**Product**
A 1 inch double check backflow preventer for the drinking-water line ahead of an irrigation or sprinkler system.

**Who needs it and why**
- Installers must keep garden water out of the mains.
- Licensed testers check it in place every year. Repairers want it to stay in the pipe.

**Function**
- Two independent checks, each holding at least 6.9 kPa in the flow direction and opening below 20 kPa.
- A shutoff at each end, its setting visible at a glance. Each withstands 10 N m by hand.
- Four test points: before the inlet shutoff, before, between and after the checks. Each has a 7/16-20 (1/4 inch, 45°) flare and a clear way of at least 4 mm.
- Both checks can be serviced without removing the assembly from the pipe.
- A frost signal for our separate alarm unit, which reads a 10 kΩ NTC thermistor over two wires.

**Targets and limits**
- Volume: 10,000 a year.
- Working pressure 12.1 bar from either end; 24 bar on test without yielding.
- Water from 0.5 to 82 °C.
- Pressure loss at most 69 kPa at 190 l/min, the usual approval limit.
- Pipe ends: 1 inch NPT female, at least 13 mm of thread.
- At most 380 mm between end faces.
- A wall may stand 50 mm behind the pipe's axis.
- At most 5 kg, as the pipe carries it.
- Wetted metal under 0.25 % lead (NSF 372).
- Outdoors, or in a pit that sometimes floods.
- Works cost: US$90 or less.

**Maker**
A waterworks-valve firm with its own machining, assembly and pressure testing. Regional suppliers offer stamping, moulding in plastic and rubber, forging, die, sand and investment casting, extrusion, welding, springs, plating and powder coating.

## Design

**What the water asks**

- At 190 l/min, a 27 mm throat runs at 0.00317 m³/s / 573 mm² = 5.5 m/s. Each throat then has a velocity head of 15 kPa, so two sharp-edged entries, at about half a head each, would alone take some 15 of the 69 kPa.
- Backpressure of 12.1 bar on a 44 mm check module pushes with 1.21 × π × 22² = 1,840 N.
- On test, the cover's seal, 78.4 mm across, lifts with 2.4 × π × 39.2² = 11.6 kN.

**Getting two checks out through one opening**

1. **One cover and a shared chamber.** Two chambers with 83 mm covers side by side would put the end of the second chamber 83 + 27 = 110 mm from the first cover's centre. The barrel now ends at 66 mm, so the length would grow by 44 mm to about 384 mm, over the limit.

2. **The modules slide apart after they are lowered in.** Placed straight down, they would need an opening 121 mm long. The cover alone would gain about 53 × 83 × 8 mm of bronze, or 0.3 kg, and need more bolts. Instead the chamber is 63 mm long. The first module slides upstream into its bore and the second slides downstream.

3. **A retainer keeps them apart.** It drops between the first module's tail and the second seat. Its rails run in two milled slots and the cover holds it down. A deep hoop carries the 1,840 N into the slots, and two bars hold the first module. Two horns land on a module that lies the wrong way round.

4. **A screwed inlet adapter.** With it out, both module bores are cut in one chucking. Its skirt stops the first seat. It has five turns of M48 × 1.5, an O-ring under its rim and four holes for a pin spanner.

**A check that opens wide on a light spring**

5. **Identical moulded modules.** A seat turned from 44 mm bronze bar would start as 24 cm³, or 0.21 kg, most of it swarf. The cost aim and 20,000 modules a year favour moulds. The seat is PP-GF30 and the cage acetal; the retainer and the disc holder, which are stressed more, are PPS-GF40.

6. **Preload and lift.** The spring is wound for about 7 N at its fitted length of 25.4 mm. On the lip, 28.6 mm across, that gives 7 / 642 mm² = 10.9 kPa. Lift is 15 mm, so the gap round the throat is π × 27 × 15 = 1,272 mm², 2.2 times the throat. The spring then gives about 17 N.

7. **Rounded entries.** The seat and the retainer's hoop have bell mouths, the bars have round noses, and the body's core is rounded into the outlet.

8. **Service by hand.** A bar across each seat turns its bayonet. The second module is pulled out by this bar; the first one's bar faces away from the chamber, so that module is drawn back by its cage. The spring stays captive between cage and seat, so the cover carries none of its force.

**Shutoffs on the side away from the wall**

9. **Stems to the front.** Pointing up, the inlet handle would sweep 43 mm round its stem and hit the first test cock, which stands 23 mm from it. Pointing back, it would hit the wall. To the front, the deepest thing behind the axis is the cover, at 41.5 mm.

10. **Ball valves joined by pipe thread.** Four 1 inch bronze flanges, about 108 mm across and 9.5 mm thick, would add some 2.8 kg and break the mass limit. Each ball is 40 mm with a 25 mm bore and floats between PTFE seats, which O-rings press on it. The stem goes in from inside, and its collar stops it from blowing out.

11. **Steel handles.** They are 3 mm stainless, cold-rolled to at least 355 MPa. Zinc-plated S355 would cost less, but flooded pits rule it out. Two folded tabs meet one rib on the body, a quarter turn apart.

**Test points and frost signal**

12. **Four small ball cocks.** Their balls and fittings are bored 4.8 mm, and the holes behind them 4.5 mm. A screwdriver slot shows the setting.

13. **A clip on the cover's cock holds the thermistor.** It sits outside the waterway and needs no hole in the pressure shell.

**How each family is made**

- Body, adapter, cover, shutoff bodies and end pieces: sand-cast lead-free phosphor bronze, then machined. This suits cored waterways at 10,000 a year. It asks for draft, fillets and 1.5 mm of stock on the body's fitting faces. The barrel's wall is 4 mm.
- Cock bodies: hot forged, turned and cross drilled, at 40,000 a year. Phosphor bronze forges poorly when hot, so the forger must prove it or a lead-free forging brass must replace it.
- Balls, stems, flare fittings and glands: turned from bar. The glands are brass and lie outside the seals, clear of the drinking water.
- Check seats, cages, holders, retainer and clip: injection moulded. The seat's O-ring groove is turned afterwards, so no mould seam runs under the ring.
- Discs: die-cut silicone sheet. Disc washers: stamped.
- PTFE seats and packing: turned.
- Handles: blanked and formed, with vinyl grips moulded on.
- Bought: O-rings, M8 × 18 cover bolts, lock nuts, screws, thermistor and thread tape. Springs are wound to order.

**Order of assembly**

1. Build the check modules, cocks and shutoffs as units. In a shutoff, the ball slides over the stem's tongue with the stem turned shut.
2. Screw the adapter and its O-ring into the body, and pin on the data plate.
3. Lower in the second module and push it downstream, then the first and push it upstream. Drop in the retainer.
4. Screw the second and fourth cocks into the body with tape. Fit the cover's O-ring, cover and bolts, then the third cock.
5. Screw on the inlet shutoff with sealant, holding the adapter by its spanner, and then the first cock with tape. Screw on the outlet shutoff with sealant.
6. Test shell and checks, drain, and clip on the sensor.

**Check against the brief**

- **Checks, 6.9 to 20 kPa:** met by calculation at 10.9 kPa for both. Samples must confirm the spring.
- **Pressure loss:** to be tested. I estimate 58 to 63 kPa, depending on how the modules are turned, which is a thin margin.
- **12.1 and 24 bar:** missed by estimate, then to be tested. Barrel hoop stress is only 2.4 × 26 / 4 = 16 MPa on test, but the tower's flat sides, 3.8 mm thick, bend as well, and their stress has still to be worked out. Bolt ears 9.5 mm thick would see an estimated 160 MPa in their fillets, above the 130 to 150 MPa at which cast tin bronze yields. The body's are 12 mm, which brings this bending to about 160 × (9.5 / 12)² = 100 MPa. The retainer's lower rail corners may see about 105 MPa in service, and PP-GF30 bears only some 80 MPa even cold, so it is moulded in glass-filled PPS, which bears some 180 MPa. On test the corners may see 105 × 24 / 12.1 = 208 MPa: they need more bearing, which has still to be worked out for 24 bar.
- **82 °C:** little margin by estimate, then to be tested. The disc holder's plate sees an estimated 16 MPa at 12.1 bar and 32 MPa at 24 bar, about what hot acetal yields at, so the holder is of glass-filled PPS too, which still bears some 120 MPa at that heat; its hold on the disc's screw is to be tested. The retainer's corners, at 105 MPa in service, come close to that limit. Lasting hot backpressure needs a trial, for the polypropylene seat and the retainer too.
- **NPT ends:** met by a drawing note, with 14.7 mm of thread. The sockets are drawn straight at 32.1 mm, the size at the thread's deep end; the note has them bored and threaded on the taper, and gauged.
- **Length:** met, 339.5 mm of 380. The open outlet handle reaches 6 mm past the end face.
- **Wall:** met, 41.5 mm of 50.
- **Mass:** estimated at 4.2 kg, to be weighed.
- **Test points:** met. The flares are as required, and all four ways are 4.5 mm, where 4 is asked. The adapter's cross hole may stop out of line with the port when it is screwed home, and water then reaches the second cock round the skirt. At the skirt's full 43.2 mm that gap would be only 1.65 mm, so a groove at this hole takes it down to 37.5 mm: (46.5 − 37.5) / 2 = 4.5 mm.
- **10 N m on a handle:** to be tested. The stem's flats carry about 260 MPa of bearing if the nut's clamping is ignored, so the stems need hard-drawn bronze bar that yields above this.
- **Service in the pipe, visible setting, frost signal:** met by the layout. Both modules leave through the cover's opening, open handles lie along the pipe, and the thermistor is a 10 kΩ NTC on two leads.
- **Lead:** met if every wetted alloy is bought to the 0.25 % limit.
- **Flooded pits:** met for the metals, if the handles' sheet passes its trials. Zinc-plated handles and nuts would rust there in time; any unit may go there, so all have stainless ones. Annealed stainless yields at about 210 MPa, under the 260 MPa at the stem's flats, so the handles' sheet is cold-rolled to at least the 355 MPa of S355. It must pass a folding trial and the 10 N m test. The thermistor is potted with the roots of its leads, which a soak must prove.
- **Sunlight:** not shown; the grips' vinyl and the clip's nylon must be specified in UV-stabilised grades.
- **Cost:** not costed, so US$90 is unproven until castings, machining and bought parts are priced, before release. Moulded modules and the single cover serve it; stainless handles and PPS add to it.

Other trade-offs: the end pieces' sockets and the test ports are bored straight, so their thread crests are flat further in and they rely on sealant or tape. The cage's mould has a steep shut-off that the toolmaker must review. The adapter and body keep some square edges, and the grips some sharp inside corners. A drawing note has every edge that a repairer's hand can meet broken.

The retainer's larger bearing is not in the model that follows, and holds up its release.

design.py (build123d, millimetres) builds the pieces and their assembly, and ends with product, the parts list, where each made piece names the folder of its shop programs. Its other words: bodies: what moves as one, the first standing still; joins: how the copies of a body hold; joints: a tree, each at 0 in the pose drawn; holds_by: the pair that keeps a setting, or hand, or load; stops: copies that meet at the end of a range; springs: their two ends; cables: drawn only; order: each copy with the way it comes from, and how far; show: about six seconds of the product at work; stands: false if it is held, hung or bolted down; mounted: what a wall, door or bench holds; yearly: how many are made in a year; spec: the ratings, loads, sizes and flows of such a product. Part 1 of 2:

FILE: design.py
"""Double check valve backflow preventer, 1 inch, with two ball shutoffs, four test cocks and a frost sensor."""
from functools import cache
from math import cos, pi, radians, sqrt, tan

from build123d import *


CUT, KEEP = Mode.SUBTRACT, Mode.INTERSECT
DRAFT, STOCK = 1, 1.5  # castings: degrees, and metal left for machining

# Threads: major diameter, pitch. Pipe threads follow ASME B1.20.1; they are cut on the taper and drawn straight
NPT_1, NPT_8, PIPE_TAPER = (33.1, 2.209), (10.2, 0.941), 1 / 16  # 1-11.5 NPT and 1/8-27 NPT at the hand-tight plane, which is a socket's mouth
PIPE_DEPTH, PIPE_L1 = 0.74, {NPT_1: 10.16, NPT_8: 4.1}  # depth in pitches (the standard allows 0.72 to 0.8), and the hand-tight length
SOCKET_RUN = 16  # the installer's two sockets are bored and threaded on the taper so deep
NPT_1_DEEP = (NPT_1[0] - SOCKET_RUN * PIPE_TAPER, NPT_1[1])  # and drawn at the size that their thread has there
TAP_DRILL = {NPT_1: 30.05, NPT_8: 8.9}  # end pieces and test ports, sealed in the works, are bored straight: near full form at the mouth, flat crests further in
FLARE = (11.11, 1.27)  # 7/16-20 UNF of the 1/4 inch SAE 45 degree flare
ADAPTER_M, END_M, GLAND_M, FITTING_M = (48, 1.5), (45, 1.5), (16, 1), (14, 0.75)
STEM_M, BOLT_M = (10, 1.5), (8, 1.25)
PIPE_R, PORT_R, PIPE_LEAD = NPT_1[0] / 2, 12.5, 2
RAMP = 1 / tan(radians(30))  # length of an O-ring's lead-in for each mm that it narrows

# Body: x along the flow from the middle of the cover, z up from the pipe's axis
BARREL_R, INLET_X, BARREL_END, COLLAR_X, OUTLET_X = 28, -68, 66, 91, 115  # both nipples end two turns past hand tight
HEX_X, HEX_AF = (71, 86), 41
TOWER_X, TOWER_W = (-41, 30.5), 55.6
JOINT_Z, FLANGE_T, EAR_T, EAR_W = 43.5, 8.5, 12, 15
COVER_W, COVER_T, CORNER_R, BOLT_PITCH, BOLT_HOLE, SPOT_D = 83, 8, 7.5, 68, 9, 16  # square in plan
BOLTS = [(x * BOLT_PITCH / 2, y * BOLT_PITCH / 2) for x, y in ((1, 1), (-1, 1), (-1, -1), (1, -1))]
RIB_X, RIB_W, RIB_Y, RIB_Z = 18.8, 11, 32, -18
BOSS_X, BOSS_D, BOSS_Z, COVER_BOSS_H = (-55.5, 78), 18, 38, 18
PAD_X, PAD_L, PAD_W, PAD_Z, PAD_T = 55.5, 26, 46, 28.5, 6.5
PLATE_L, PLATE_W, PLATE_T, PLATE_R, PLATE_HOLE = PAD_L - 2, PAD_W - 2, 0.5, 1.5, 2.7
PIN_D, PIN_PITCH, PIN_DEPTH = 2.2, 36, 5.5
ARROW = [(4, 0), (-3, 3), (-3, 1.3), (-23, 1.3), (-25, 3), (-29, 3), (-26.5, 0)]
CHAMBER_X, CHAMBER_R, OPENING_R, SLOT_W, SLOT_Y, SLOT_Z = (-36, 27), 24, 34, 10, 27.5, -10
RECESS_R, RECESS_H, SPIGOT_R, SPIGOT_H = 39.2, 1.9, 35.8, 1.7  # room of the cover's O-ring
BORE_R, LAND_R, CHECK_X = 22, 20.8, (-45, 26)  # module bores, and the front of each seat
TAP_DEPTH, TAP_HOLE, TEST_HOLE = 10, 11.5, 4.5  # ports of the test cocks: a short-projection taper tap is at gauge size 10 deep
RIM_R, RIM_T, NIPPLE_X = 30, 4.5, -99  # inlet adapter
SKIRT_R, SKIRT_BORE_R, ADAPTER_THREAD_X, VENT_X = 21.6, 15, (-65.7, -58.2), -53.3
SPANNER_R, SPANNER_HOLES, SPANNER_D, SPANNER_DEPTH = 24, 4, 6, 3  # in the rim's face, for a pin spanner

# Check module: z along the flow from the seat's front
THROAT_R, SHOULDER_Z, NECK_R, LUG_Z, NECK_Z, LIP_Z = 13.5, 8.5, 17.2, 11.5, 14, 16
LUG_W, DETENT, BAYONET_TURN, CAGE_Z = 6.4, 0.3, -28, SHOULDER_Z + 0.5  # the seat comes off anticlockwise
PULL_W, PULL_H, PULL_NOSE_R, PULL_GATE_R, GUIDE_LEAD, GUIDED_L, WASHER_HOLE = 3.2, 5.5, 1.3, 1.4, 0.8, 7.4, 3.2
RING_R, RING_Z, CAGE_RIBS, TAIL_Z, TAIL_T, TAIL_R = (19.5, 21.8), 14.5, 6, 50, 2.5, 8.2
DISC_Z, DISC_T, DISC_R, HUB_R, HOLDER_R, HOLDER_Z = 15.6, 3, 15.7, 4, 17, 22.1
LIFT, DISC_HOLE, WASHER_Z, WASHER_R, WASHER_T, SEAL_Z = 15, 7.7, DISC_Z + 0.3, THROAT_R - 3, 2, 5
GROOVE_W, GROOVE_R = 3.4, BORE_R - 1.95  # for the seat's O-ring
RETAINER_T, RETAINER_R, SLOT_PLAY = 4, CHAMBER_R - 1, 0.2
WINDOW_R, HOOP_L, BAR_T, BAR_Z, HORN_L, GATE_PAD = 18.5, 12, 3.2, 7, 21.5, 3
BELL_R, BELL_L, BELL_ARC, BAR_NOSE_R = 21.5, 7, 10, 1  # the hoop's mouth, and the bars' leading edges
SPRING_WIRE, SPRING_D, SPRING_FREE, SPRING_L = 1, 15.4, 36, TAIL_Z - TAIL_T - HOLDER_Z

# Shutoff: x from the ball's centre toward the pipe, z along the stem
SHUTOFF_X, INLET_L, OUTLET_L, END_X, SEAM_X = (-121.5, 137), 44, 37, -37, -21
SHELL_R, OCTAGON_AF, OCTAGON_L = 25.5, 38.5, 11.5
NPT_DEPTH, SOCKET_DEPTH, RELIEF_R, MOUTH_R = 14.7, 18, 16.45, 16.7
TEST_X, TEST_D, TEST_H = 23, 15, 29
TEST_ASIDE = -1  # the small hole lies clear of the socket's floor
BONNET_D, BONNET_Z, STOP_W, STOP_X, STOP_Z = 23, 36.5, 5, -19, 39.5
BALL_R, BALL_LAND, BALL_SLOT, BALL_SLOT_Z, SEAT_R, SEAT_X = 20, 0.6, 6.1, 16.4, 16.5, 17
SEAT_CORD, SEAT_FLOAT, SEAT_NIP, SQUEEZED = 1.5, 0.15, 0.02, 0.75  # an O-ring, squeezed to that share of its cord, presses each seat on its ball
STEM_BORE, COLLAR_D, COLLAR_Z, STEM_SEAL_Z, PACKING_Z = 12, 15, 22.3, 24.6, (26.8, 29.3)
GLAND_AF, GLAND_Z, FLATS, HANDLE_Z, STEM_Z, JOG_H = 17, (37.3, 39.6), 7, 40, 55, 6
HANDLE_T, HANDLE_W, HANDLE_L, WING_R = 3, 25.5, 84, 8  # the sheet's thickness
BEND_R, JOG_X, JOG_ANGLE = 2.4, 12, 60
TAB_Z, SIDE_TAB_W, LANCE_W, LANCE_ROOT, LANCE_X = 30, 9, 7, -11, -28.5
EYE_AT, EYE_D, GRIP_X, SKIN = (34.5, 4), 8, 19, 1.2
WING_Z, LANCE_Y = HANDLE_Z + JOG_H + HANDLE_T / 2, (STOP_W + LANCE_W) / 2

# Test cock: z along its flow from the ball's centre, the stem toward -y
COCK_UP, COCK_FOOT, COCK_TOP, COCK_AF, COCK_BOSS_D, COCK_BOSS_Y = 14, -21, 11, 15, 12.5, 13.3
FITTING_AF, FITTING_HEX_Z, FLARE_Z, FLARE_TIP, COCK_PORT_R = 18, 14.5, (17, 22.7), 27, 2.4
COCK_BALL_R, COCK_SLOT, COCK_SLOT_Z, COCK_SEAT_R, COCK_SEAT_Z = 6, 3.1, 4.2, 4.5, 7
COCK_CORD, COCK_THREAD_Z, FITTING_SEAL_R = 1, 5, 8.15
COCK_BORE, COCK_COLLAR_D, COCK_COLLAR_Y, COCK_SEAL_Y = 8.5, 9.6, 6.9, 9.6
COCK_STEM_Y, DRIVER_SLOT = 13, (1.2, 1.5)
COCK_R, COCK_BAND_R, COCK_BAND_Z = 9.5, 10.5, (2.6, 3.4)
CLIP_R, CLIP_H, TUBE_X, TUBE_D, TUBE_Z, PROBE_D, PROBE_Z = 13, 20, -16.5, 8.5, (-9, 20), 4, (-7.5, 17.5)
EYELET_Y, CLIP_BARB = 10.6, 0.8


def minor(thread):
    """Radius of the hole in which a thread is cut."""
    return TAP_DRILL.get(thread, thread[0] - thread[1]) / 2


def spin(profile, axis=Axis.Z, mode=Mode.ADD):
    """Revolves a profile of (along, radius) points; a third number is the radius of the arc that ends there."""
    with BuildSketch(Plane(axis.position, axis.direction, (0, 1, 0) if abs(axis.direction.Y) < 1 else (1, 0, 0))) as section:
        with BuildLine():
            for a, b in zip(profile, profile[1:] + profile[:1]):
                RadiusArc(a[:2], b[:2], b[2]) if len(b) > 2 else Line(a[:2], b[:2])
        make_face()
    revolve(section.sketch, axis, mode=mode)


def solid(outline):
    """An outline closed to its axis."""
    return [(outline[0][0], 0), *outline, (outline[-1][0], 0)]


def drafted(outline):
    """An outline of a casting, closed by flat cones so that its ends leave the sand."""
    (start, r0), (end, r1) = outline[0][:2], outline[-1][:2]
    return [(start - r0 / 20, 0), *outline, (end + r1 / 20, 0)]


def ring(start, end, inner, outer):
    return [(start, inner), (start, outer), (end, outer), (end, inner)]


def flats(plane, across, start, end, sides=6, turn=0, chamfer=0.5):
    """Spanner flats along the plane's normal, their corners turned off at both ends."""
    corner = across / 2 / cos(radians(180 / sides)) + 0.1
    with BuildPart() as nut:
        with BuildSketch(plane.offset(start)):
            RegularPolygon(across / 2, sides, major_radius=False, rotation=turn)
        extrude(amount=end - start)
        edge = across / 2 - 0.1
        spin(solid([(start, edge), (start + chamfer, corner), (end - chamfer, corner), (end, edge)]), Axis(plane.origin, plane.z_dir), KEEP)
    return nut.part


def test_port(mouth, way, depth, aside=0):
    """Cuts a 1/8 NPT port, and the small hole that goes on into the waterway, aside along x."""
    r, drilled = NPT_8[0] / 2, minor(NPT_8)
    spin(solid([(0, r), (TAP_DEPTH, r), (TAP_DEPTH, drilled), (TAP_HOLE, drilled)]), Axis(mouth, way), CUT)
    spin(solid([(TAP_DEPTH, TEST_HOLE / 2), (depth, TEST_HOLE / 2)]), Axis(Vector(mouth) + (aside, 0, 0), way), CUT)


# ---------------------------------------------------------------- body, adapter, cover
BODY_THREAD_X = ADAPTER_THREAD_X[1] + 1.5 * ADAPTER_M[1]
BODY_BORE = [(INLET_X, 26.3), (INLET_X + 1.15, 26.3), (INLET_X + 1.15, ADAPTER_M[0] / 2), (BODY_THREAD_X, ADAPTER_M[0] / 2), (BODY_THREAD_X, minor(ADAPTER_M)),
             (-47, minor(ADAPTER_M)), (-45, BORE_R), (CHAMBER_X[0] - RAMP, BORE_R), (CHAMBER_X[0], BORE_R + 1), (CHAMBER_X[1], BORE_R + 1),
             (CHAMBER_X[1] + RAMP, BORE_R), (CHECK_X[1] + RING_Z, BORE_R), (CHECK_X[1] + RING_Z, LAND_R), (45, LAND_R)]
TEST_HOLE_X = (VENT_X, BOSS_X[1])  # the first lies clear of the adapter's thread


@cache
def body_casting():
    """The outside as cast, parted on y = 0."""
    half, top = COVER_W / 2 + 0.6, JOINT_Z + STOCK + 0.7
    under, ear = JOINT_Z - FLANGE_T - 0.7, JOINT_Z - EAR_T - 0.7
    with BuildPart() as casting:
        spin(drafted([(INLET_X - STOCK, BARREL_R), (BARREL_END, BARREL_R), (BARREL_END + 3, 26, 4), (72, 20), (86, 20), (88, 18.3),
                    (OUTLET_X + STOCK, 18.3)]), Axis.X)
        with BuildSketch() as tower:
            with Locations((sum(TOWER_X) / 2, 0)):
                RectangleRounded(TOWER_X[1] - TOWER_X[0], TOWER_W, 4)
            with Locations((TOWER_X[1], 0)):
                Ellipse(10.5, 21)
            fillet(tower.vertices().filter_by(lambda v: abs(v.X - TOWER_X[1]) + abs(abs(v.Y) - 21) < 0.1), 2.7)
        extrude(amount=JOINT_Z)
        fillet(casting.edges(Select.NEW), 2.5)
        with BuildPart() as ribs:  # they hold the retainer's slots
            with BuildSketch(Plane.XZ):
                with Locations((RIB_X, RIB_Z - 0.5)):
                    RectangleRounded(RIB_W + 1, JOINT_Z - RIB_Z - 2, 2.5, align=(Align.CENTER, Align.MIN))
            extrude(amount=RIB_Y, both=True, taper=DRAFT)
            fillet([e for side in (0, -1) for e in ribs.edges().group_by(Axis.Y)[side]], 1.5)
        fillet(casting.edges(Select.NEW), 1.5)
        with BuildPart() as flange:
            with BuildSketch(Plane.XZ):
                Polygon((half, top), (-half, top), (-half, ear), (EAR_W - half, ear), (EAR_W - half, under), (half - EAR_W, under),
                        (half - EAR_W, ear), (half, ear), align=None)
            extrude(amount=COVER_W / 2, both=True, taper=DRAFT)
            for shortest, longest, radius in ((EAR_T, 2 * EAR_T, CORNER_R), (2, 5, 5)):  # corners, then the ears' inner sides
                fillet(flange.edges().filter_by(lambda e: abs(e.center().Y) > half - 1 and abs((e % 0).Z) > 0.9 and shortest < e.length < longest), radius)
            fillet([e for face in flange.faces().sort_by(Axis.Z)[:4] for e in face.edges() if abs(e.center().Y) > 1], 1.2)
        fillet(casting.edges(Select.NEW), 1)
        with BuildPart() as pad:
            with BuildSketch(Plane.XZ):
                with Locations((PAD_X, PAD_Z - PAD_T - 0.4)):
                    RectangleRounded(PAD_L, PAD_T + STOCK + 0.8, 2, align=(Align.CENTER, Align.MIN))
            extrude(amount=PAD_W / 2, both=True, taper=DRAFT)
            fillet([e for side in (0, -1) for e in pad.edges().group_by(Axis.Y)[side]], 1.2)
        add(flats(Plane.YZ, HEX_AF, *HEX_X, turn=30, chamfer=2.5))
        for x, radius in zip(BOSS_X, (2.5, 1.5)):
            spin(drafted([(15, BOSS_D / 2), (BOSS_Z + STOCK, BOSS_D / 2)]), Axis((x, 0, 0), (0, 0, 1)))
            fillet(casting.edges(Select.NEW), radius)
        with BuildSketch(Plane.XZ):  # web from the inlet boss to the tower
            with Locations((BOSS_X[0], 24)):
                Rectangle(TOWER_X[0] - BOSS_X[0] + 1, BOSS_Z - 24.3, align=Align.MIN)
        extrude(amount=4, both=True, taper=5)
        with BuildSketch(Plane.XZ.offset(BARREL_R - 1)):  # flow arrow
            Polygon(*ARROW, *[(x, -z) for x, z in ARROW[-2:0:-1]], align=None)
        extrude(amount=1.9, taper=10)
    return casting.part


@cache
def body_core():
    """The waterway as cored, rounded into the outlet behind the second disc"""
    length, middle, rough = CHAMBER_X[1] - CHAMBER_X[0], sum(CHAMBER_X) / 2, BORE_R - STOCK
    with BuildPart() as core:
        spin(solid([(INLET_X - 22, rough + 1), (-47, rough + 1), (-45, rough), (CHAMBER_X[0], rough), (CHAMBER_X[0], CHAMBER_R),
                    (CHAMBER_X[1], CHAMBER_R), (CHAMBER_X[1], rough), (39, rough), (41, LAND_R - STOCK), (42, LAND_R - STOCK), (47, CHAMBER_R),
                    (63, CHAMBER_R), (66.5, 22, 4), (68.3, 19), (73.5, 16, -6), (80, 16), (90, PORT_R), (OUTLET_X + 22, PORT_R)]), Axis.X)
        with BuildSketch():
            with Locations((middle, 0)):
                RectangleRounded(length, 2 * CHAMBER_R, 2)
        extrude(amount=JOINT_Z - 10.5)
        with BuildSketch(Plane.XY.offset(BARREL_R)):
            Circle(OPENING_R)
            Rectangle(COVER_W, 2 * CHAMBER_R, mode=KEEP)
        extrude(amount=40)
    return core.part


def make_body():
    with BuildPart() as body:
        add(body_casting())
        add(body_core(), mode=CUT)
        spin(solid([(INLET_X - 5, BARREL_R + 1), (INLET_X, BARREL_R + 1), *BODY_BORE]), Axis.X, CUT)
        spin([(COLLAR_X, 20), (COLLAR_X, PIPE_R), (OUTLET_X - PIPE_LEAD, PIPE_R), (OUTLET_X, PIPE_R - PIPE_LEAD), (OUTLET_X, 0), (OUTLET_X + 5, 0), (OUTLET_X + 5, 20)], Axis.X, CUT)
        spin(solid([(JOINT_Z - RECESS_H, RECESS_R), (JOINT_Z, RECESS_R), (JOINT_Z, COVER_W), (JOINT_Z + 5, COVER_W)]), mode=CUT)
        with BuildSketch(Plane.XY.offset(SLOT_Z)):  # milled slots that place the retainer
            with Locations((RIB_X, 0)):
                SlotOverall(2 * SLOT_Y, SLOT_W, rotation=90)
        extrude(amount=JOINT_Z - SLOT_Z, mode=CUT)
        with BuildSketch(Plane.XY.offset(JOINT_Z)):
            with Locations(*BOLTS):
                Circle(BOLT_M[0] / 2)
        extrude(amount=-EAR_T - 1, mode=CUT)
        for x, hole_x in zip(BOSS_X, TEST_HOLE_X):
            spin(solid([(0, BOSS_D / 2 + 1), (3, BOSS_D / 2 + 1)]), Axis((x, 0, BOSS_Z), (0, 0, 1)), CUT)
            test_port((x, 0, BOSS_Z), (0, 0, -1), BOSS_Z - PORT_R, hole_x - x)
        with Locations((PAD_X, 0, PAD_Z)):
            Box(PAD_L + 0.4, PAD_W + 2, 3, align=(Align.CENTER, Align.CENTER, Align.MIN), mode=CUT)
            with GridLocations(0, PIN_PITCH, 1, 2):
                Hole(PIN_D / 2, PIN_DEPTH)
    return body.part


# The inlet end is screwed in, so that both module bores are cut in one chucking; its skirt stops the first seat
ADAPTER_NIPPLE = [(NIPPLE_X, PIPE_R - PIPE_LEAD), (NIPPLE_X + PIPE_LEAD, PIPE_R), (INLET_X - RIM_T, PIPE_R)]
ADAPTER_RIM = [(INLET_X - RIM_T, RIM_R - 1), (INLET_X - RIM_T + 1, RIM_R, 1), (INLET_X, RIM_R)]
VENT_R, VENT_END = minor(ADAPTER_M) - TEST_HOLE, VENT_X + TEST_HOLE / 2 + 0.25  # a groove leads water round to the second cock, wherever the cross hole stops
ADAPTER_SKIRT = [(INLET_X, 22.9), (ADAPTER_THREAD_X[0], 22.9), *[(x, ADAPTER_M[0] / 2) for x in ADAPTER_THREAD_X],
                 (ADAPTER_THREAD_X[1] + 1, 23), (ADAPTER_THREAD_X[1] + 1, VENT_R), (VENT_END, VENT_R), (VENT_END, SKIRT_R), (CHECK_X[0], SKIRT_R)]
ADAPTER_BORE = [(CHECK_X[0], SKIRT_BORE_R), (-66, SKIRT_BORE_R), (-76, PORT_R), (NIPPLE_X, PORT_R)]


def make_inlet_adapter():
    with BuildPart() as adapter:
        spin(ADAPTER_NIPPLE + ADAPTER_RIM + ADAPTER_SKIRT + ADAPTER_BORE, Axis.X)
        with Locations((VENT_X, 0, 0)):  # lets water to the second cock
            Cylinder(TEST_HOLE / 2, 2 * RIM_R, mode=CUT)
        with BuildSketch(Plane.YZ.offset(INLET_X - RIM_T)):  # a spanner here drives it home, and holds it against the shutoff
            with PolarLocations(SPANNER_R, SPANNER_HOLES):
                Circle(SPANNER_D / 2)
        extrude(amount=SPANNER_DEPTH, mode=CUT)
    return adapter.part


@cache
def cover_casting():
    with BuildPart() as casting:
        with BuildSketch():
            RectangleRounded(COVER_W, COVER_W, CORNER_R)
        extrude(amount=COVER_T + 0.3, taper=3)
        fillet(casting.edges().group_by(Axis.Z)[-1], 1.5)
        r = BOSS_D / 2
        spin(solid([(COVER_T + 0.3, r + 2), (COVER_T + 2.3, r, -2), (COVER_BOSS_H + STOCK, r - 0.5)]))
        extrude(casting.faces().sort_by(Axis.Z)[0], SPIGOT_H + STOCK, taper=3)
    return casting.part


def make_cover():
    with BuildPart() as cover:
        add(cover_casting())
        spin([(-SPIGOT_H, 0), (-SPIGOT_H, SPIGOT_R), (0, SPIGOT_R), (0, COVER_W), (-5, COVER_W), (-5, 0)], mode=CUT)
        split(bisect_by=Plane.XY.offset(COVER_BOSS_H), keep=Keep.BOTTOM)
        test_port((0, 0, COVER_BOSS_H), (0, 0, -1), COVER_BOSS_H + SPIGOT_H)
        with Locations((0, 0, COVER_T + 1)), Locations(*BOLTS):
            CounterBoreHole(BOLT_HOLE / 2, SPOT_D / 2, 1)
    return cover.part


def make_data_plate():
    with BuildPart() as plate:
        with BuildSketch():
            RectangleRounded(PLATE_L, PLATE_W, PLATE_R)
            with GridLocations(0, PIN_PITCH, 1, 2):
                Circle(PLATE_HOLE / 2, mode=CUT)
        extrude(amount=PLATE_T)
    return plate.part


# ---------------------------------------------------------------- check modules
SEAT_INSIDE = [(LIP_Z - 0.5, THROAT_R + 0.1), (12, THROAT_R), (5, 17.4, 8.5), (0, 17.6)]  # a bell mouth
BEHIND_PULL = solid([(PULL_H, THROAT_R - 1.5), SEAT_INSIDE[1]])

def seat_moulding(stock=0.3):
    """As moulded, with stock on the floor and the drafted flanks of the O-ring's groove"""
    outer, root, half = BORE_R - 0.1, GROOVE_R + stock, GROOVE_W / 2 - stock
    with BuildPart() as seat:
        with BuildSketch(Plane.XY.offset(SEAT_INSIDE[1][0])):  # a bar across the mouth, to pull the module out by and to turn the bayonet
            Rectangle(PULL_W, 2 * BORE_R)
        extrude(amount=-SEAT_INSIDE[1][0], taper=0.6)
        fillet(seat.edges().group_by(Axis.Z)[0].filter_by(Axis.Y), PULL_NOSE_R)  # its nose is rounded against the flow, but for a flat at the gate
        spin(solid([(0, PULL_GATE_R), (PULL_H / 2, PULL_GATE_R + 0.05)]))
        spin(solid([(0, GROOVE_R - 1), (SEAL_Z, GROOVE_R - 1), (SEAT_INSIDE[1][0], THROAT_R + 1)]), mode=KEEP)
        spin(BEHIND_PULL, mode=CUT)
        spin([(0, outer - 0.5), (0.8, outer), (SEAL_Z - half, outer), (SEAL_Z - half + 0.1, root), (SEAL_Z + half - 0.1, root), (SEAL_Z + half, outer),
              (SHOULDER_Z - 0.1, outer), (SHOULDER_Z, NECK_R), (NECK_Z, NECK_R), (NECK_Z, THROAT_R + 2.2), (LIP_Z - 0.5, THROAT_R + 1.5),
              (*SEAT_INSIDE[0], 0.75), *SEAT_INSIDE[1:]])
        with BuildSketch(Plane.XY.offset(LUG_Z)):  # bayonet lugs
            Circle(RING_R[0] - 0.3)
            Circle(NECK_R - 1, mode=CUT)
            Rectangle(2 * BORE_R, LUG_W, mode=KEEP)
        extrude(amount=NECK_Z - LUG_Z)
    return seat.part


def make_check_seat():
    """The groove is turned, so that no seam of the mould runs under the O-ring"""
    with BuildPart() as seat:
        add(seat_moulding())
        spin(ring(SEAL_Z - GROOVE_W / 2, SEAL_Z + GROOVE_W / 2, GROOVE_R, BORE_R), mode=CUT)
    return seat.part


CAGE_KNEE_Z = HOLDER_Z + LIFT - 0.5  # the ribs turn inward behind the open disc
CAGE_INSIDE = [(CAGE_Z, NECK_R + 0.4), (CAGE_KNEE_Z, HOLDER_R + 0.3), (TAIL_Z - TAIL_T, TAIL_R)]
GUIDE_Z, GUIDE_R = HOLDER_Z + 1.5 + LIFT, HUB_R + 0.15


def make_cage():
    foot = CAGE_Z
    with BuildPart() as cage:
        with BuildSketch(Plane.XY.offset(foot)):
            with PolarLocations(BORE_R / 2 + 2, CAGE_RIBS, start_angle=15.7):
                Rectangle(BORE_R - 4, 2.8)
        extrude(amount=TAIL_Z - foot, taper=0.6)
        spin([(foot, TAIL_R - 0.8), (TAIL_Z, TAIL_R - 0.8), (TAIL_Z, TAIL_R + 1.8), (CAGE_KNEE_Z + 1.4, LAND_R - 0.6), (foot, LAND_R - 0.3)], mode=KEEP)
        spin([(foot, RING_R[0]), (foot, RING_R[1]), (RING_Z, RING_R[1] - 0.1), (RING_Z, RING_R[0] + 0.1)])
        for (start, end), height in (((-4.6, 4), LUG_Z), ((-4.6, -3.5), LUG_Z + DETENT)):  # lugs, and the pips that lock the bayonet
            with BuildSketch(Plane.XY.offset(foot)):
                with PolarLocations(NECK_R, 2), Locations((0, (start + end) / 2)):
                    Rectangle(6, end - start)
            extrude(amount=height - foot)
        spin(solid(CAGE_INSIDE), mode=CUT)
        spin([(GUIDE_Z + GUIDE_LEAD, GUIDE_R), (GUIDE_Z, GUIDE_R + GUIDE_LEAD), (GUIDE_Z, 6), (TAIL_Z - TAIL_T, 6.2), (TAIL_Z - TAIL_T, TAIL_R),
              (TAIL_Z, TAIL_R - 0.1), (TAIL_Z, GUIDE_R + 0.15)])
    return cage.part


def make_disc_holder():
    back, tip = DISC_Z + DISC_T, GUIDE_Z + GUIDED_L
    with BuildPart() as holder:
        spin([(WASHER_Z, 1.2), (WASHER_Z, HUB_R), (back, HUB_R), (back, DISC_R), (DISC_Z + 0.6, DISC_R), (DISC_Z + 0.6, HOLDER_R),
              (back, HOLDER_R), (HOLDER_Z - 1, HOLDER_R - 0.1), (HOLDER_Z, HOLDER_R - 1.1, 1), (HOLDER_Z, 6.5), (HOLDER_Z + 1.5, 6.3), (HOLDER_Z + 1.5, HUB_R),
              (tip - GUIDE_LEAD, HUB_R - 0.2), (tip, HUB_R - 0.2 - GUIDE_LEAD), (tip, 2.2), (27, 2), (27, 0), (24.5, 0), (24.5, 1.1)])
    return holder.part


def make_disc():
    with BuildPart() as disc:
        spin(ring(DISC_Z, DISC_Z + DISC_T, DISC_HOLE / 2, DISC_R))
    return disc.part


def make_disc_washer():
    with BuildPart() as washer:
        spin(ring(WASHER_Z - WASHER_T, WASHER_Z, WASHER_HOLE / 2, WASHER_R))
    return washer.part


def make_spring():
    with BuildPart() as spring:
        spin(ring(0, SPRING_L, SPRING_D / 2 - SPRING_WIRE, SPRING_D / 2))
    return spring.part


def make_retainer():
    """A deep hoop takes the second seat's thrust under backpressure into the slots; two bars keep the first module home."""
    middle, height = Plane.YZ.offset(RIB_X), JOINT_Z - RECESS_H - 0.1 - SLOT_Z
    to_tail, to_seat = CHECK_X[0] + TAIL_Z + SLOT_PLAY - RIB_X, CHECK_X[1] - SLOT_PLAY - RIB_X
    axis = Axis(middle.origin, middle.z_dir)
    with BuildPart() as retainer:
        with BuildSketch(Plane.XY.offset(SLOT_Z)):  # rails
            with Locations((RIB_X, 0)):
                SlotOverall(2 * (SLOT_Y - SLOT_PLAY), SLOT_W - 2 * SLOT_PLAY, rotation=90)
        extrude(amount=height)
        for side in (1, -1):  # above the hoop only a web joins them
            with BuildSketch(middle.offset(side * RETAINER_T / 2)):
                with Locations((0, BAR_Z + BAR_T)):
                    Rectangle(2 * RETAINER_R, height, align=(Align.CENTER, Align.MIN))
            extrude(amount=side * SLOT_W / 2, taper=-1, mode=CUT)
        with BuildSketch(middle):  # the side that bears no thrust is cored out, between gussets
            with GridLocations(0, BAR_Z + 1.4, 1, 2):
                Rectangle(2 * SLOT_Y, BAR_Z - 1.6)
        extrude(amount=SLOT_W / 2, taper=-1, mode=CUT)
        spin(solid([(-HOOP_L, RETAINER_R - 0.25), (0, RETAINER_R), (to_seat, RETAINER_R - 2)]), axis)
        spin(solid([(-HOOP_L, BELL_R), (BELL_L - HOOP_L, WINDOW_R, -BELL_ARC)]), axis, CUT)  # a bell mouth leads the water in from round the first disc
        with BuildPart():  # two horns pass beside the first cage's tail, but land on a module that lies the wrong way round
            with BuildSketch(middle):
                Rectangle(2 * RETAINER_R, 2 * BAR_Z)
            extrude(amount=-HORN_L, taper=0.6)
            spin(solid([(-HORN_L, RETAINER_R - 1.4), (0, RETAINER_R - 1)]), axis, KEEP)
        spin(solid([(-HORN_L, WINDOW_R + 0.4), (0, WINDOW_R), (to_seat, WINDOW_R + 0.1)]), axis, CUT)
        with BuildPart() as bars:  # round-nosed against the flow
            for depth, radius in ((to_tail, BELL_R - 0.5), (to_seat, WINDOW_R + 1)):
                with BuildSketch(middle):
                    with GridLocations(0, 2 * BAR_Z, 1, 2):
                        Rectangle(2 * radius, BAR_T)
                extrude(amount=depth, taper=0.6)
            fillet(bars.edges().group_by(Axis.X)[0].filter_by(Axis.Y), BAR_NOSE_R)
        with BuildSketch(middle):  # ledge to lift it by
            with Locations((0, SLOT_Z + height - BAR_T)):
                Rectangle(2 * WINDOW_R, BAR_T)
        extrude(amount=-HOOP_L * 0.75, taper=1)
        with Locations((RIB_X - GATE_PAD / 2, 0, -RETAINER_R)):  # a flat under the hoop, on which the gate is cut off
            Box(GATE_PAD, GATE_PAD, 1, align=(Align.CENTER, Align.CENTER, Align.MIN))
    return retainer.part


# ---------------------------------------------------------------- shutoffs
def pipe_socket(mouth, way, size):
    """1 inch NPT female, from its countersunk mouth inward; in the relief a pipe has room for three and a half turns past hand tight."""
    end, floor, r = mouth + way * NPT_DEPTH, mouth + way * SOCKET_DEPTH, size[0] / 2
    return [(mouth, MOUTH_R), (mouth + way * (MOUTH_R - r), r), (end, r), (end, RELIEF_R), (floor, RELIEF_R), (floor, PORT_R)]


SHUTOFF_BORE = [(SEAM_X, END_M[0] / 2), (-10, END_M[0] / 2), (-10, minor(END_M)), (-7, minor(END_M)), (-6, BALL_R + 1), (6, BALL_R + 1),
                (13.5, SEAT_R), (SEAT_X, SEAT_R), (SEAT_X, PORT_R)]
BONNET_RAMP = [(COLLAR_Z, STEM_BORE / 2 + 0.6), (COLLAR_Z + 0.6 * RAMP, STEM_BORE / 2)]  # leads the stem's O-ring in from the ball room
BONNET_BORE = [(BALL_R - 2, COLLAR_D / 2 + 0.3), (COLLAR_Z, COLLAR_D / 2 + 0.3), *BONNET_RAMP, (PACKING_Z[0], STEM_BORE / 2), (PACKING_Z[0], minor(GLAND_M)),
               (PACKING_Z[1], minor(GLAND_M)), (PACKING_Z[1], GLAND_M[0] / 2), (BONNET_Z, GLAND_M[0] / 2), (BONNET_Z, BONNET_D / 2 + 1), (STOP_Z, BONNET_D / 2 + 1),
               (STOP_Z, SHELL_R), (STOP_Z + 3, SHELL_R)]


@cache
def shutoff_casting(length, tested):
    neck = OCTAGON_AF / 2 - 0.2
    with BuildPart() as casting:
        spin(drafted([(SEAM_X - STOCK, SHELL_R), (-6, SHELL_R), (-5, SHELL_R - 1), (7.5, SHELL_R - 1), (10.5, SHELL_R - 1.7, 6), (17.5, neck + 0.7),
                    (20.5, neck, -6), (length + STOCK, neck)]), Axis.X)
        spin(drafted([(15, BONNET_D / 2), (BONNET_Z + STOCK, BONNET_D / 2)]))
        if tested:
            spin(solid([(10, TEST_D / 2), (TEST_H + STOCK, TEST_D / 2 - 0.4)]), Axis((TEST_X, 0, 0), (0, -1, 0)))
        fillet(casting.edges().filter_by(GeomType.BSPLINE), 2)
        add(flats(Plane.YZ, OCTAGON_AF, length - OCTAGON_L, length, sides=8, chamfer=1.2))
        with BuildSketch(Plane.XZ):  # rib that stops the handle's tabs close under their roots
            with Locations((STOP_X, SHELL_R - 3)):
                Rectangle(9, STOP_Z + STOCK - SHELL_R + 3, align=Align.MIN)
        extrude(amount=STOP_W / 2, both=True, taper=3)
    return casting.part


def make_shutoff_body(length, tested):
    with BuildPart() as body:
        add(shutoff_casting(length, tested))
        spin(solid([(SEAM_X - 4, SHELL_R + 1), (SEAM_X, SHELL_R + 1), *SHUTOFF_BORE, *pipe_socket(length, -1, NPT_1_DEEP)[::-1], (length, SHELL_R), (length + 4, SHELL_R)]), Axis.X, CUT)
        spin(solid(BONNET_BORE), mode=CUT)
        if tested:
            spin(solid([(0, TEST_D / 2), (3, TEST_D / 2)]), Axis((TEST_X, -TEST_H, 0), (0, -1, 0)), CUT)
            test_port((TEST_X, -TEST_H, 0), (0, 1, 0), TEST_H - 8, TEST_ASIDE)
    return body.part


def make_inlet_shutoff():
    return make_shutoff_body(INLET_L, True)


def make_outlet_shutoff():
    return make_shutoff_body(OUTLET_L, False)


END_RIM = [(SEAM_X - 4.5, OCTAGON_AF / 2 - 1), (SEAM_X - 4, SHELL_R - 2), (SEAM_X - 2, SHELL_R, 2.2), (SEAM_X - 0.4, SHELL_R)]
END_SPIGOT = [(SEAM_X, SHELL_R - 0.4), (SEAM_X, 21.4), (-18.5, 21.4), (-18.5, END_M[0] / 2), (-12, END_M[0] / 2), (-11, 21.5)]
END_BORE = [(-11, 18.5), (-13.5, SEAT_R), (-SEAT_X, SEAT_R), (-SEAT_X, PORT_R)]


def end_outside():
    with BuildPart() as end:
        spin(solid(END_RIM + END_SPIGOT), Axis.X)
        add(flats(Plane.YZ, OCTAGON_AF, END_X, SEAM_X - 2, sides=8, chamfer=1.2))
    return end.part


def make_end_piece():
    with BuildPart() as end:
        add(end_outside())
        spin(solid(END_BORE + pipe_socket(END_X, 1, NPT_1)[::-1]), Axis.X, CUT)
    return end.part


def on_ball(ball_r, r):
    """How far along the bore a ball has that radius."""
    return sqrt(ball_r**2 - r**2)


def ball_profile(r, port_r):
    """The sphere is rounded into both mouths, so that no edge shaves a seat"""
    half, edge = on_ball(r, port_r + BALL_LAND), r / 20
    land = on_ball(r - edge, half - edge)
    x, y = (v * r / (r - edge) for v in (half - edge, land))
    return [(-half, port_r), (-half, land), (-x, y, edge), (x, y, r), (half, land, edge), (half, port_r)]


def make_bored_ball(r, port_r, slot, slot_z):
    """Bored along x. The slot lies across the bore, so that the shut ball can float onto its seat"""
    with BuildPart() as ball:
        spin(ball_profile(r, port_r), Axis.X)
        with Locations((0, 0, slot_z)):
            Box(slot, 2 * r, r, align=(Align.CENTER, Align.CENTER, Align.MIN), mode=CUT)
    return ball.part


def seat_profile(ball_r, port_r, pocket_r, floor, cord):
    """A PTFE ring with a hollow face, relieved at its bore. It floats on the O-ring in the step of its back"""
    r, inner, outer, rim = ball_r - SEAT_NIP, port_r + BALL_LAND, pocket_r - 0.6 * cord, pocket_r - 0.03
    front, step, back, neck = on_ball(r, outer), floor - SQUEEZED * cord, floor - SEAT_FLOAT, pocket_r - 1.3 * cord
    return [(front, outer), (on_ball(r, inner), inner, r), (on_ball(ball_r + 0.3, port_r), port_r), (back, port_r), (back, neck), (step, neck), (step, rim), (front, rim)]


BALL_SEAT = seat_profile(BALL_R, PORT_R, SEAT_R, SEAT_X, SEAT_CORD)
COCK_SEAT = seat_profile(COCK_BALL_R, COCK_PORT_R, COCK_SEAT_R, COCK_SEAT_Z, COCK_CORD)


def make_ball():
    return make_bored_ball(BALL_R, PORT_R, BALL_SLOT, BALL_SLOT_Z)


def make_ball_seat():
    with BuildPart() as seat:
        spin(BALL_SEAT)
    return seat.part


def stem_foot(slot_z, collar_d, collar_z, bore, seal_z, ramp=0):
    """Collar against blowout, flat or coned, and the groove for an O-ring of 1.5 cord"""
    r, root = bore / 2 - 0.03, bore / 2 - 1.18
    return [(slot_z + 0.4, collar_d / 2), (collar_z, collar_d / 2), (collar_z + ramp * (collar_d / 2 - r), r),
            (seal_z - 1, r), (seal_z - 1, root), (seal_z + 1, root), (seal_z + 1, r)]


STEM = stem_foot(BALL_SLOT_Z, COLLAR_D, COLLAR_Z, STEM_BORE, STEM_SEAL_Z) + [
    (HANDLE_Z - 0.3, STEM_BORE / 2 - 0.03), (HANDLE_Z, STEM_BORE / 2 - 0.33), (HANDLE_Z, STEM_M[0] / 2), (STEM_Z - 1, STEM_M[0] / 2), (STEM_Z, STEM_M[0] / 2 - 1)]
COCK_STEM = stem_foot(COCK_SLOT_Z, COCK_COLLAR_D, COCK_COLLAR_Y + 0.1 * RAMP, COCK_BORE, COCK_SEAL_Y, RAMP) + [
    (COCK_STEM_Y - 0.4, COCK_BORE / 2 - 0.03), (COCK_STEM_Y, COCK_BORE / 2 - 0.43)]
TONGUE_Z, COCK_TONGUE_Z = BALL_R + 0.2, COCK_BALL_R + 0.2


def make_tongued(profile, slot, root_z):
    """The tongue runs right across the collar"""
    with BuildPart() as stem:
        spin(solid(profile))
        with Locations((0, 0, root_z)), GridLocations(slot - 0.1 + 10, 0, 2, 1):
            Box(10, 20, 10, align=(Align.CENTER, Align.CENTER, Align.MAX), mode=CUT)
    return stem.part


def make_stem():
    with BuildPart() as stem:
        add(make_tongued(STEM, BALL_SLOT, TONGUE_Z))
        with Locations((0, 0, HANDLE_Z)), GridLocations(FLATS + 5, 0, 2, 1):
            Box(5, 20, 20, align=(Align.CENTER, Align.CENTER, Align.MIN), mode=CUT)
    return stem.part


PACKING = ring(PACKING_Z[0], PACKING_Z[1] + 0.03, STEM_BORE / 2 - 0.03, minor(GLAND_M))  # drawn nipped; the gland squeezes it by up to 0.5 more
GLAND = [(PACKING_Z[1], 7.35), (PACKING_Z[1] + 1.3, 7.35), (PACKING_Z[1] + 2, GLAND_M[0] / 2), (GLAND_Z[0] - 1.5, GLAND_M[0] / 2), (GLAND_Z[0] - 1.5, 7.3), (GLAND_Z[0], 7.3)]
GLAND_BORE = STEM_BORE + 0.1


def make_packing():
    with BuildPart() as packing:
        spin(PACKING)
    return packing.part


def make_gland():
    with BuildPart() as gland:
        spin(solid(GLAND))
        add(flats(Plane.XY, GLAND_AF, *GLAND_Z))
        Hole(GLAND_BORE / 2, STEM_Z)
    return gland.part


def strip(plane, points, width):
    """Sheet of the handle, bent along a middle line."""
    with BuildSketch(plane) as section:
        with BuildLine():
            FilletPolyline(*points, radius=BEND_R + HANDLE_T / 2)
        trace(line_width=HANDLE_T)
    extrude(section.sketch, width / 2, both=True)


def wing_plan(skin):
    """Outline of the wings, with eye and lance, grown by a skin."""
    with BuildSketch() as plan:
        RectangleRounded(HANDLE_L + 2 * skin, HANDLE_W + 2 * skin, WING_R + skin)
        with Locations(EYE_AT):
            Circle(EYE_D / 2 - skin, mode=CUT)
        with Locations((LANCE_X + LANCE_W / 2, LANCE_Y)):
            Circle(LANCE_W / 2 - skin, mode=CUT)
            Rectangle(LANCE_ROOT - LANCE_X - LANCE_W / 2, LANCE_W - 2 * skin, align=(Align.MIN, Align.CENTER), mode=CUT)
    return plan.sketch


MID_Z, MID_R = HANDLE_Z + HANDLE_T / 2, BEND_R + HANDLE_T / 2
KNEE_X = JOG_X + MID_R * tan(radians(JOG_ANGLE / 2))
WING = [(KNEE_X, MID_Z), (KNEE_X + JOG_H / tan(radians(JOG_ANGLE)), WING_Z), (HANDLE_L / 2 + 8, WING_Z)]
HANDLE_LINE = [(-x, z) for x, z in WING[::-1]] + WING


def stop_tabs():
    """The lanced tab meets the bonnet's rib when open, the side tab when shut."""
    for plane, root, width in ((Plane.XZ.offset(-LANCE_Y), LANCE_ROOT, LANCE_W), (Plane.YZ.offset((STOP_W + SIDE_TAB_W) / 2), -HANDLE_W / 2, SIDE_TAB_W)):
        strip(plane, [(root + 1, MID_Z), (root - MID_R, MID_Z), (root - MID_R, TAB_Z)], width)


@cache
def make_handle():
    with BuildPart() as handle:
        strip(Plane.XZ, HANDLE_LINE, HANDLE_W + 2)
        extrude(wing_plan(0), STEM_Z, mode=KEEP)
        stop_tabs()
        with BuildSketch():
            Circle(STEM_M[0] / 2 + 0.1)
            Rectangle(FLATS + 0.1, 20, mode=KEEP)
        extrude(amount=STEM_Z, mode=CUT)
    return handle.part


def make_grip(side):
    """Vinyl on one wing; moulded over it, not dipped"""
    with BuildPart() as grip:
        extrude(wing_plan(SKIN).moved(Pos(Z=WING_Z)), HANDLE_T / 2 + SKIN, both=True)
        fillet([e for side in (0, -1) for e in grip.faces().sort_by(Axis.Z)[side].outer_wire().edges()], 1.8)
        split(bisect_by=Plane((side * GRIP_X, 0, 0), z_dir=(side, 0, 0)))
        add(make_handle(), mode=CUT)
    return grip.part


def make_pierced_grip():
    return make_grip(1)


def make_slotted_grip():
    return make_grip(-1)


# ---------------------------------------------------------------- test cocks and sensor
COCK_NIPPLE = [(COCK_FOOT, NPT_8[0] / 2 - 0.7), (COCK_FOOT + 0.7, NPT_8[0] / 2), (-9.8, NPT_8[0] / 2)]
COCK_SHELL = [(-9.8, 6.7), (-9, 7.45), (-6, 7.45), (-4.2, COCK_R, 2.5), (COCK_BAND_Z[0], COCK_R), (COCK_BAND_Z[1], COCK_BAND_R), (COCK_TOP, COCK_BAND_R)]
FITTING_SEAL_Z = COCK_TOP - SQUEEZED * COCK_CORD
COCK_CAVITY = [(COCK_TOP, FITTING_SEAL_R), (FITTING_SEAL_Z, FITTING_SEAL_R), (FITTING_SEAL_Z, FITTING_M[0] / 2), (COCK_THREAD_Z, FITTING_M[0] / 2),
               (COCK_THREAD_Z, minor(FITTING_M)), (-3.2, minor(FITTING_M)), (-5, 5), (-5, COCK_SEAT_R), (-COCK_SEAT_Z, COCK_SEAT_R), (-COCK_SEAT_Z, COCK_PORT_R)]
COCK_RAMP = [(COCK_COLLAR_Y, COCK_COLLAR_D / 2 + 0.1),
             (COCK_COLLAR_Y + ((COCK_COLLAR_D - COCK_BORE) / 2 + 0.1) * RAMP, COCK_BORE / 2)]  # leads the stem's O-ring in, and then bears the collar
COCK_STEM_AXIS = Axis((0, 0, 0), (0, -1, 0))

def cock_outside():
    """Forged, parted on x = 0."""
    with BuildPart() as forging:
        spin(solid(COCK_NIPPLE + COCK_SHELL))
        add(flats(Plane.XY, COCK_AF, -9, -4, turn=30, chamfer=1))
        spin(solid([(0, COCK_BOSS_D / 2), (COCK_BOSS_Y, COCK_BOSS_D / 2)]), COCK_STEM_AXIS)
    return forging.part


def make_cock_body():
    collar, bore = COCK_RAMP[0][1], COCK_BORE / 2
    with BuildPart() as body:
        add(cock_outside())
        spin(solid(COCK_CAVITY + [(COCK_FOOT, COCK_PORT_R)]), mode=CUT)
        spin(solid([(3, collar), *COCK_RAMP, (COCK_BOSS_Y - 0.4, bore), (COCK_BOSS_Y, bore + 0.4)]), COCK_STEM_AXIS, CUT)
    return body.part


FITTING_RELIEF_Z = COCK_TOP - 1.5 * FITTING_M[1]  # the hexagon is drawn down on its shoulder with 15 N m, over an O-ring
FITTING_SPIGOT = [(COCK_THREAD_Z + 0.2, 6.55), (COCK_THREAD_Z + 0.65, FITTING_M[0] / 2), (FITTING_RELIEF_Z, FITTING_M[0] / 2), (FITTING_RELIEF_Z, 6.45), (COCK_TOP, 6.45)]
FITTING_FLARE = [(FITTING_HEX_Z, 4.5), (FLARE_Z[0], 4.5), (FLARE_Z[0], FLARE[0] / 2), (FLARE_Z[1] - 0.5, FLARE[0] / 2), (FLARE_Z[1] + 0.5, 4.55),
                 (FLARE_TIP - 1.8, 4.55), (FLARE_TIP, 2.75)]


def make_flare_fitting():
    with BuildPart() as fitting:
        spin(solid(FITTING_SPIGOT + FITTING_FLARE))
        add(flats(Plane.XY, FITTING_AF, COCK_TOP, FITTING_HEX_Z))
        Hole(COCK_PORT_R, FLARE_TIP)
        spin(solid([(0, COCK_SEAT_R), (COCK_SEAT_Z, COCK_SEAT_R)]), mode=CUT)
    return fitting.part


def make_cock_ball():
    return make_bored_ball(COCK_BALL_R, COCK_PORT_R, COCK_SLOT, COCK_SLOT_Z)


def make_cock_seat():
    with BuildPart() as seat:
        spin(COCK_SEAT)
    return seat.part


def make_cock_stem():
    with BuildPart() as stem:
        add(make_tongued(COCK_STEM, COCK_SLOT, COCK_TONGUE_Z))
        with Locations((0, 0, COCK_STEM_Y)):
            Box(20, DRIVER_SLOT[0], 2 * DRIVER_SLOT[1], mode=CUT)
    return stem.part


CLIP_STEP_Z = COCK_BAND_Z[0] - 0.1  # the bore steps in with the cock, and grips it above and below the stem
CLIP_BORE = solid([(-CLIP_H / 2, COCK_R - 0.08), (CLIP_STEP_Z, COCK_R + 0.03), (COCK_BAND_Z[1] - 0.1, COCK_BAND_R - 0.03), (CLIP_H / 2, COCK_BAND_R + 0.03)])
PROBE_BORE = solid([(-CLIP_H, PROBE_D / 2 + 0.4), (PROBE_Z[1], PROBE_D / 2 + 0.1)])
TUBE_AXIS = Axis((TUBE_X, 0, 0), (0, 0, 1))


def make_sensor_clip():
    with BuildPart() as clip:
        Cylinder(CLIP_R, CLIP_H + 2)
        with BuildSketch(Plane.XZ):
            Rectangle(3 * CLIP_R, CLIP_H)
        extrude(amount=CLIP_R + 1, both=True, taper=DRAFT, mode=KEEP)
        with BuildSketch(Plane.XZ):  # wing, thumb tab, and the rib beside the tube
            with Locations((13.5, 0)):
                Rectangle(5, CLIP_H - 0.6)
            with Locations((-1.2, 0)):
                RectangleRounded(41.4, 11.8, 1.5)
        extrude(amount=2.4)
        spin(solid([(8, 8.5), (CLIP_R + 0.3, 8.2)]), COCK_STEM_AXIS)
        spin(solid([(TUBE_Z[0], TUBE_D / 2), (TUBE_Z[1], TUBE_D / 2)]), TUBE_AXIS)
        for z in (-5.2, 5.2):
            with BuildSketch(Plane.XY.offset(z)):
                Polygon((TUBE_X, 0), (TUBE_X, -4.6), (-7, -12.6), (7, -12.6), (15.5, -3), (15.5, 0), align=None)
            extrude(amount=0.55, both=True)
        with BuildSketch(Plane.XZ.offset(EYELET_Y)):  # eyelet for a tie
            with Locations((0, 11)):
                SlotOverall(11, 7.2, rotation=90)
            with Locations((0, 12.8)):
                RectangleRounded(4.6, 4.8, 1.8, mode=CUT)
        extrude(amount=2)
        with BuildSketch(Plane.XZ):  # window to the probe
            with Locations((TUBE_X, 13.4)):
                RectangleRounded(4.6, 6, 0.8)
        extrude(amount=TUBE_D, both=True, mode=CUT)
        for z, r in ((-CLIP_H, COCK_R), (CLIP_STEP_Z, COCK_BAND_R)):  # the back is open and snaps over both diameters
            mouth = [(r - CLIP_BARB, 0), (r - CLIP_BARB, 5), (r + 2, 10), (r + 2, 14)]
            with BuildSketch(Plane.XY.offset(z)):
                Polygon(*mouth, *[(-x, y) for x, y in mouth[::-1]], align=None)
            extrude(amount=2 * CLIP_H, mode=CUT)
        spin(solid([(0, COCK_BOSS_D / 2 + 0.1), (CLIP_R + 1, COCK_BOSS_D / 2 + 0.25)]), COCK_STEM_AXIS, CUT)
        spin(CLIP_BORE, mode=CUT)
        spin(PROBE_BORE, TUBE_AXIS, CUT)
    return clip.part


# ---------------------------------------------------------------- bought
DRIVE_SCREW = [(-4.8, 0), (-4.8, 1), (-4, PIN_D / 2 + 0.02), (0, PIN_D / 2 + 0.02), (0, 2), (1.6, 0, 2.05)]  # its knurl, 2.5 across, is drawn as driven
DISC_SCREW = solid([(-9.5, 0.3), (-7.2, 1.45), (0, 1.45), (0, 2.75), (1.4, 2.75), (2.4, 1.8)])


def make_round(profile):
    with BuildPart() as part:
        spin(profile)
    return part.part


def make_o_ring(bore, cord):
    with BuildPart() as seal:
        Torus((bore + cord) / 2, cord / 2)
    return seal.part


def make_bolt():
    with BuildPart() as bolt:
        spin(solid([(-18, 3.4), (-17.4, 4), (0, 4)]))
        add(flats(Plane.XY, 13, 0, 5.3, chamfer=0.8))
    return bolt.part


def make_lock_nut():
    with BuildPart() as nut:
        add(flats(Plane.XY, 16, 0, 8.4, chamfer=1))
        spin(solid([(8.4, 7.5), (10.3, 7.5), (11.4, 6.4, 1.1)]))
        Hole(STEM_M[0] / 2)
    return nut.part


AXIS_Z = RIM_R
PIPE, ALONG, TOWARD = Pos(Z=AXIS_Z), Rot(0, 90, 0), Rot(90, 0, 0)
SEATS, COCK_SEATS = (ALONG, Rot(0, -90, 0)), (Rot(X=180), Pos())
CHECKS = [PIPE * Pos(x) * ALONG for x in CHECK_X]
SHUTOFFS = [PIPE * Pos(x) * TOWARD * Rot(Z=turn) for x, turn in zip(SHUTOFF_X, (180, 0))]
COCKS = [PIPE * Pos(x, 0, z + COCK_UP) for x, z in ((SHUTOFF_X[0] - TEST_X, TEST_H), (BOSS_X[0], BOSS_Z), (0, JOINT_Z + COVER_BOSS_H), (BOSS_X[1], BOSS_Z))]

if __name__ == "__main__":
    def copies(piece, places, *within):
        return [place * spot * piece for place in places for spot in within or [Pos()]]

    assembly = Compound(children=[
        PIPE * make_body(),  # Body-1
        PIPE * make_inlet_adapter(),  # Inlet adapter-1
        PIPE * Pos(INLET_X + 0.575) * ALONG * make_o_ring(49.5, 1.5),  # Adapter O-ring-1
        PIPE * Pos(Z=JOINT_Z) * make_cover(),  # Cover-1
        PIPE * Pos(Z=JOINT_Z - RECESS_H / 2) * make_o_ring(73, 2.5),  # Cover O-ring-1
        *copies(make_bolt(), [PIPE * Pos(Z=JOINT_Z + COVER_T)], *Locations(*BOLTS)),  # Cover bolt
        PIPE * Pos(PAD_X, 0, PAD_Z) * make_data_plate(),  # Data plate-1
        *copies(make_round(DRIVE_SCREW), [PIPE * Pos(PAD_X, 0, PAD_Z + PLATE_T)], *GridLocations(0, PIN_PITCH, 1, 2)),  # Drive screw
        PIPE * make_retainer(),  # Retainer-1
        *copies(make_check_seat(), CHECKS),  # Check seat
        *copies(make_o_ring(39.5, 2.5), CHECKS, Pos(Z=SEAL_Z)),  # Seat O-ring
        *copies(make_cage(), CHECKS),  # Cage
        *copies(make_disc_holder(), CHECKS),  # Disc holder
        *copies(make_disc(), CHECKS),  # Disc
        *copies(make_disc_washer(), CHECKS),  # Disc washer
        *copies(make_round(DISC_SCREW), CHECKS, Pos(Z=WASHER_Z - WASHER_T) * Rot(X=180)),  # Disc screw
        *copies(make_spring(), CHECKS, Pos(Z=HOLDER_Z)),  # Spring
        SHUTOFFS[0] * make_inlet_shutoff(),  # Inlet shutoff-1
        SHUTOFFS[1] * make_outlet_shutoff(),  # Outlet shutoff-1
        *copies(make_end_piece(), SHUTOFFS),  # End piece
        *copies(make_ball(), SHUTOFFS),  # Ball
        *copies(make_ball_seat(), SHUTOFFS, *SEATS),  # Ball seat
        *copies(make_o_ring(30, SEAT_CORD), SHUTOFFS, *[way * Pos(Z=SEAT_X - SQUEEZED * SEAT_CORD / 2) for way in SEATS]),  # Ball seat O-ring
        *copies(make_stem(), SHUTOFFS),  # Stem
        *copies(make_o_ring(9.5, 1.5), SHUTOFFS, Pos(Z=STEM_SEAL_Z)),  # Stem O-ring
        *copies(make_packing(), SHUTOFFS),  # Packing
        *copies(make_gland(), SHUTOFFS),  # Gland
        *copies(make_handle(), SHUTOFFS),  # Handle
        *copies(make_pierced_grip(), SHUTOFFS),  # Pierced grip
        *copies(make_slotted_grip(), SHUTOFFS),  # Slotted grip
        *copies(make_lock_nut(), SHUTOFFS, Pos(Z=HANDLE_Z + HANDLE_T)),  # Handle nut
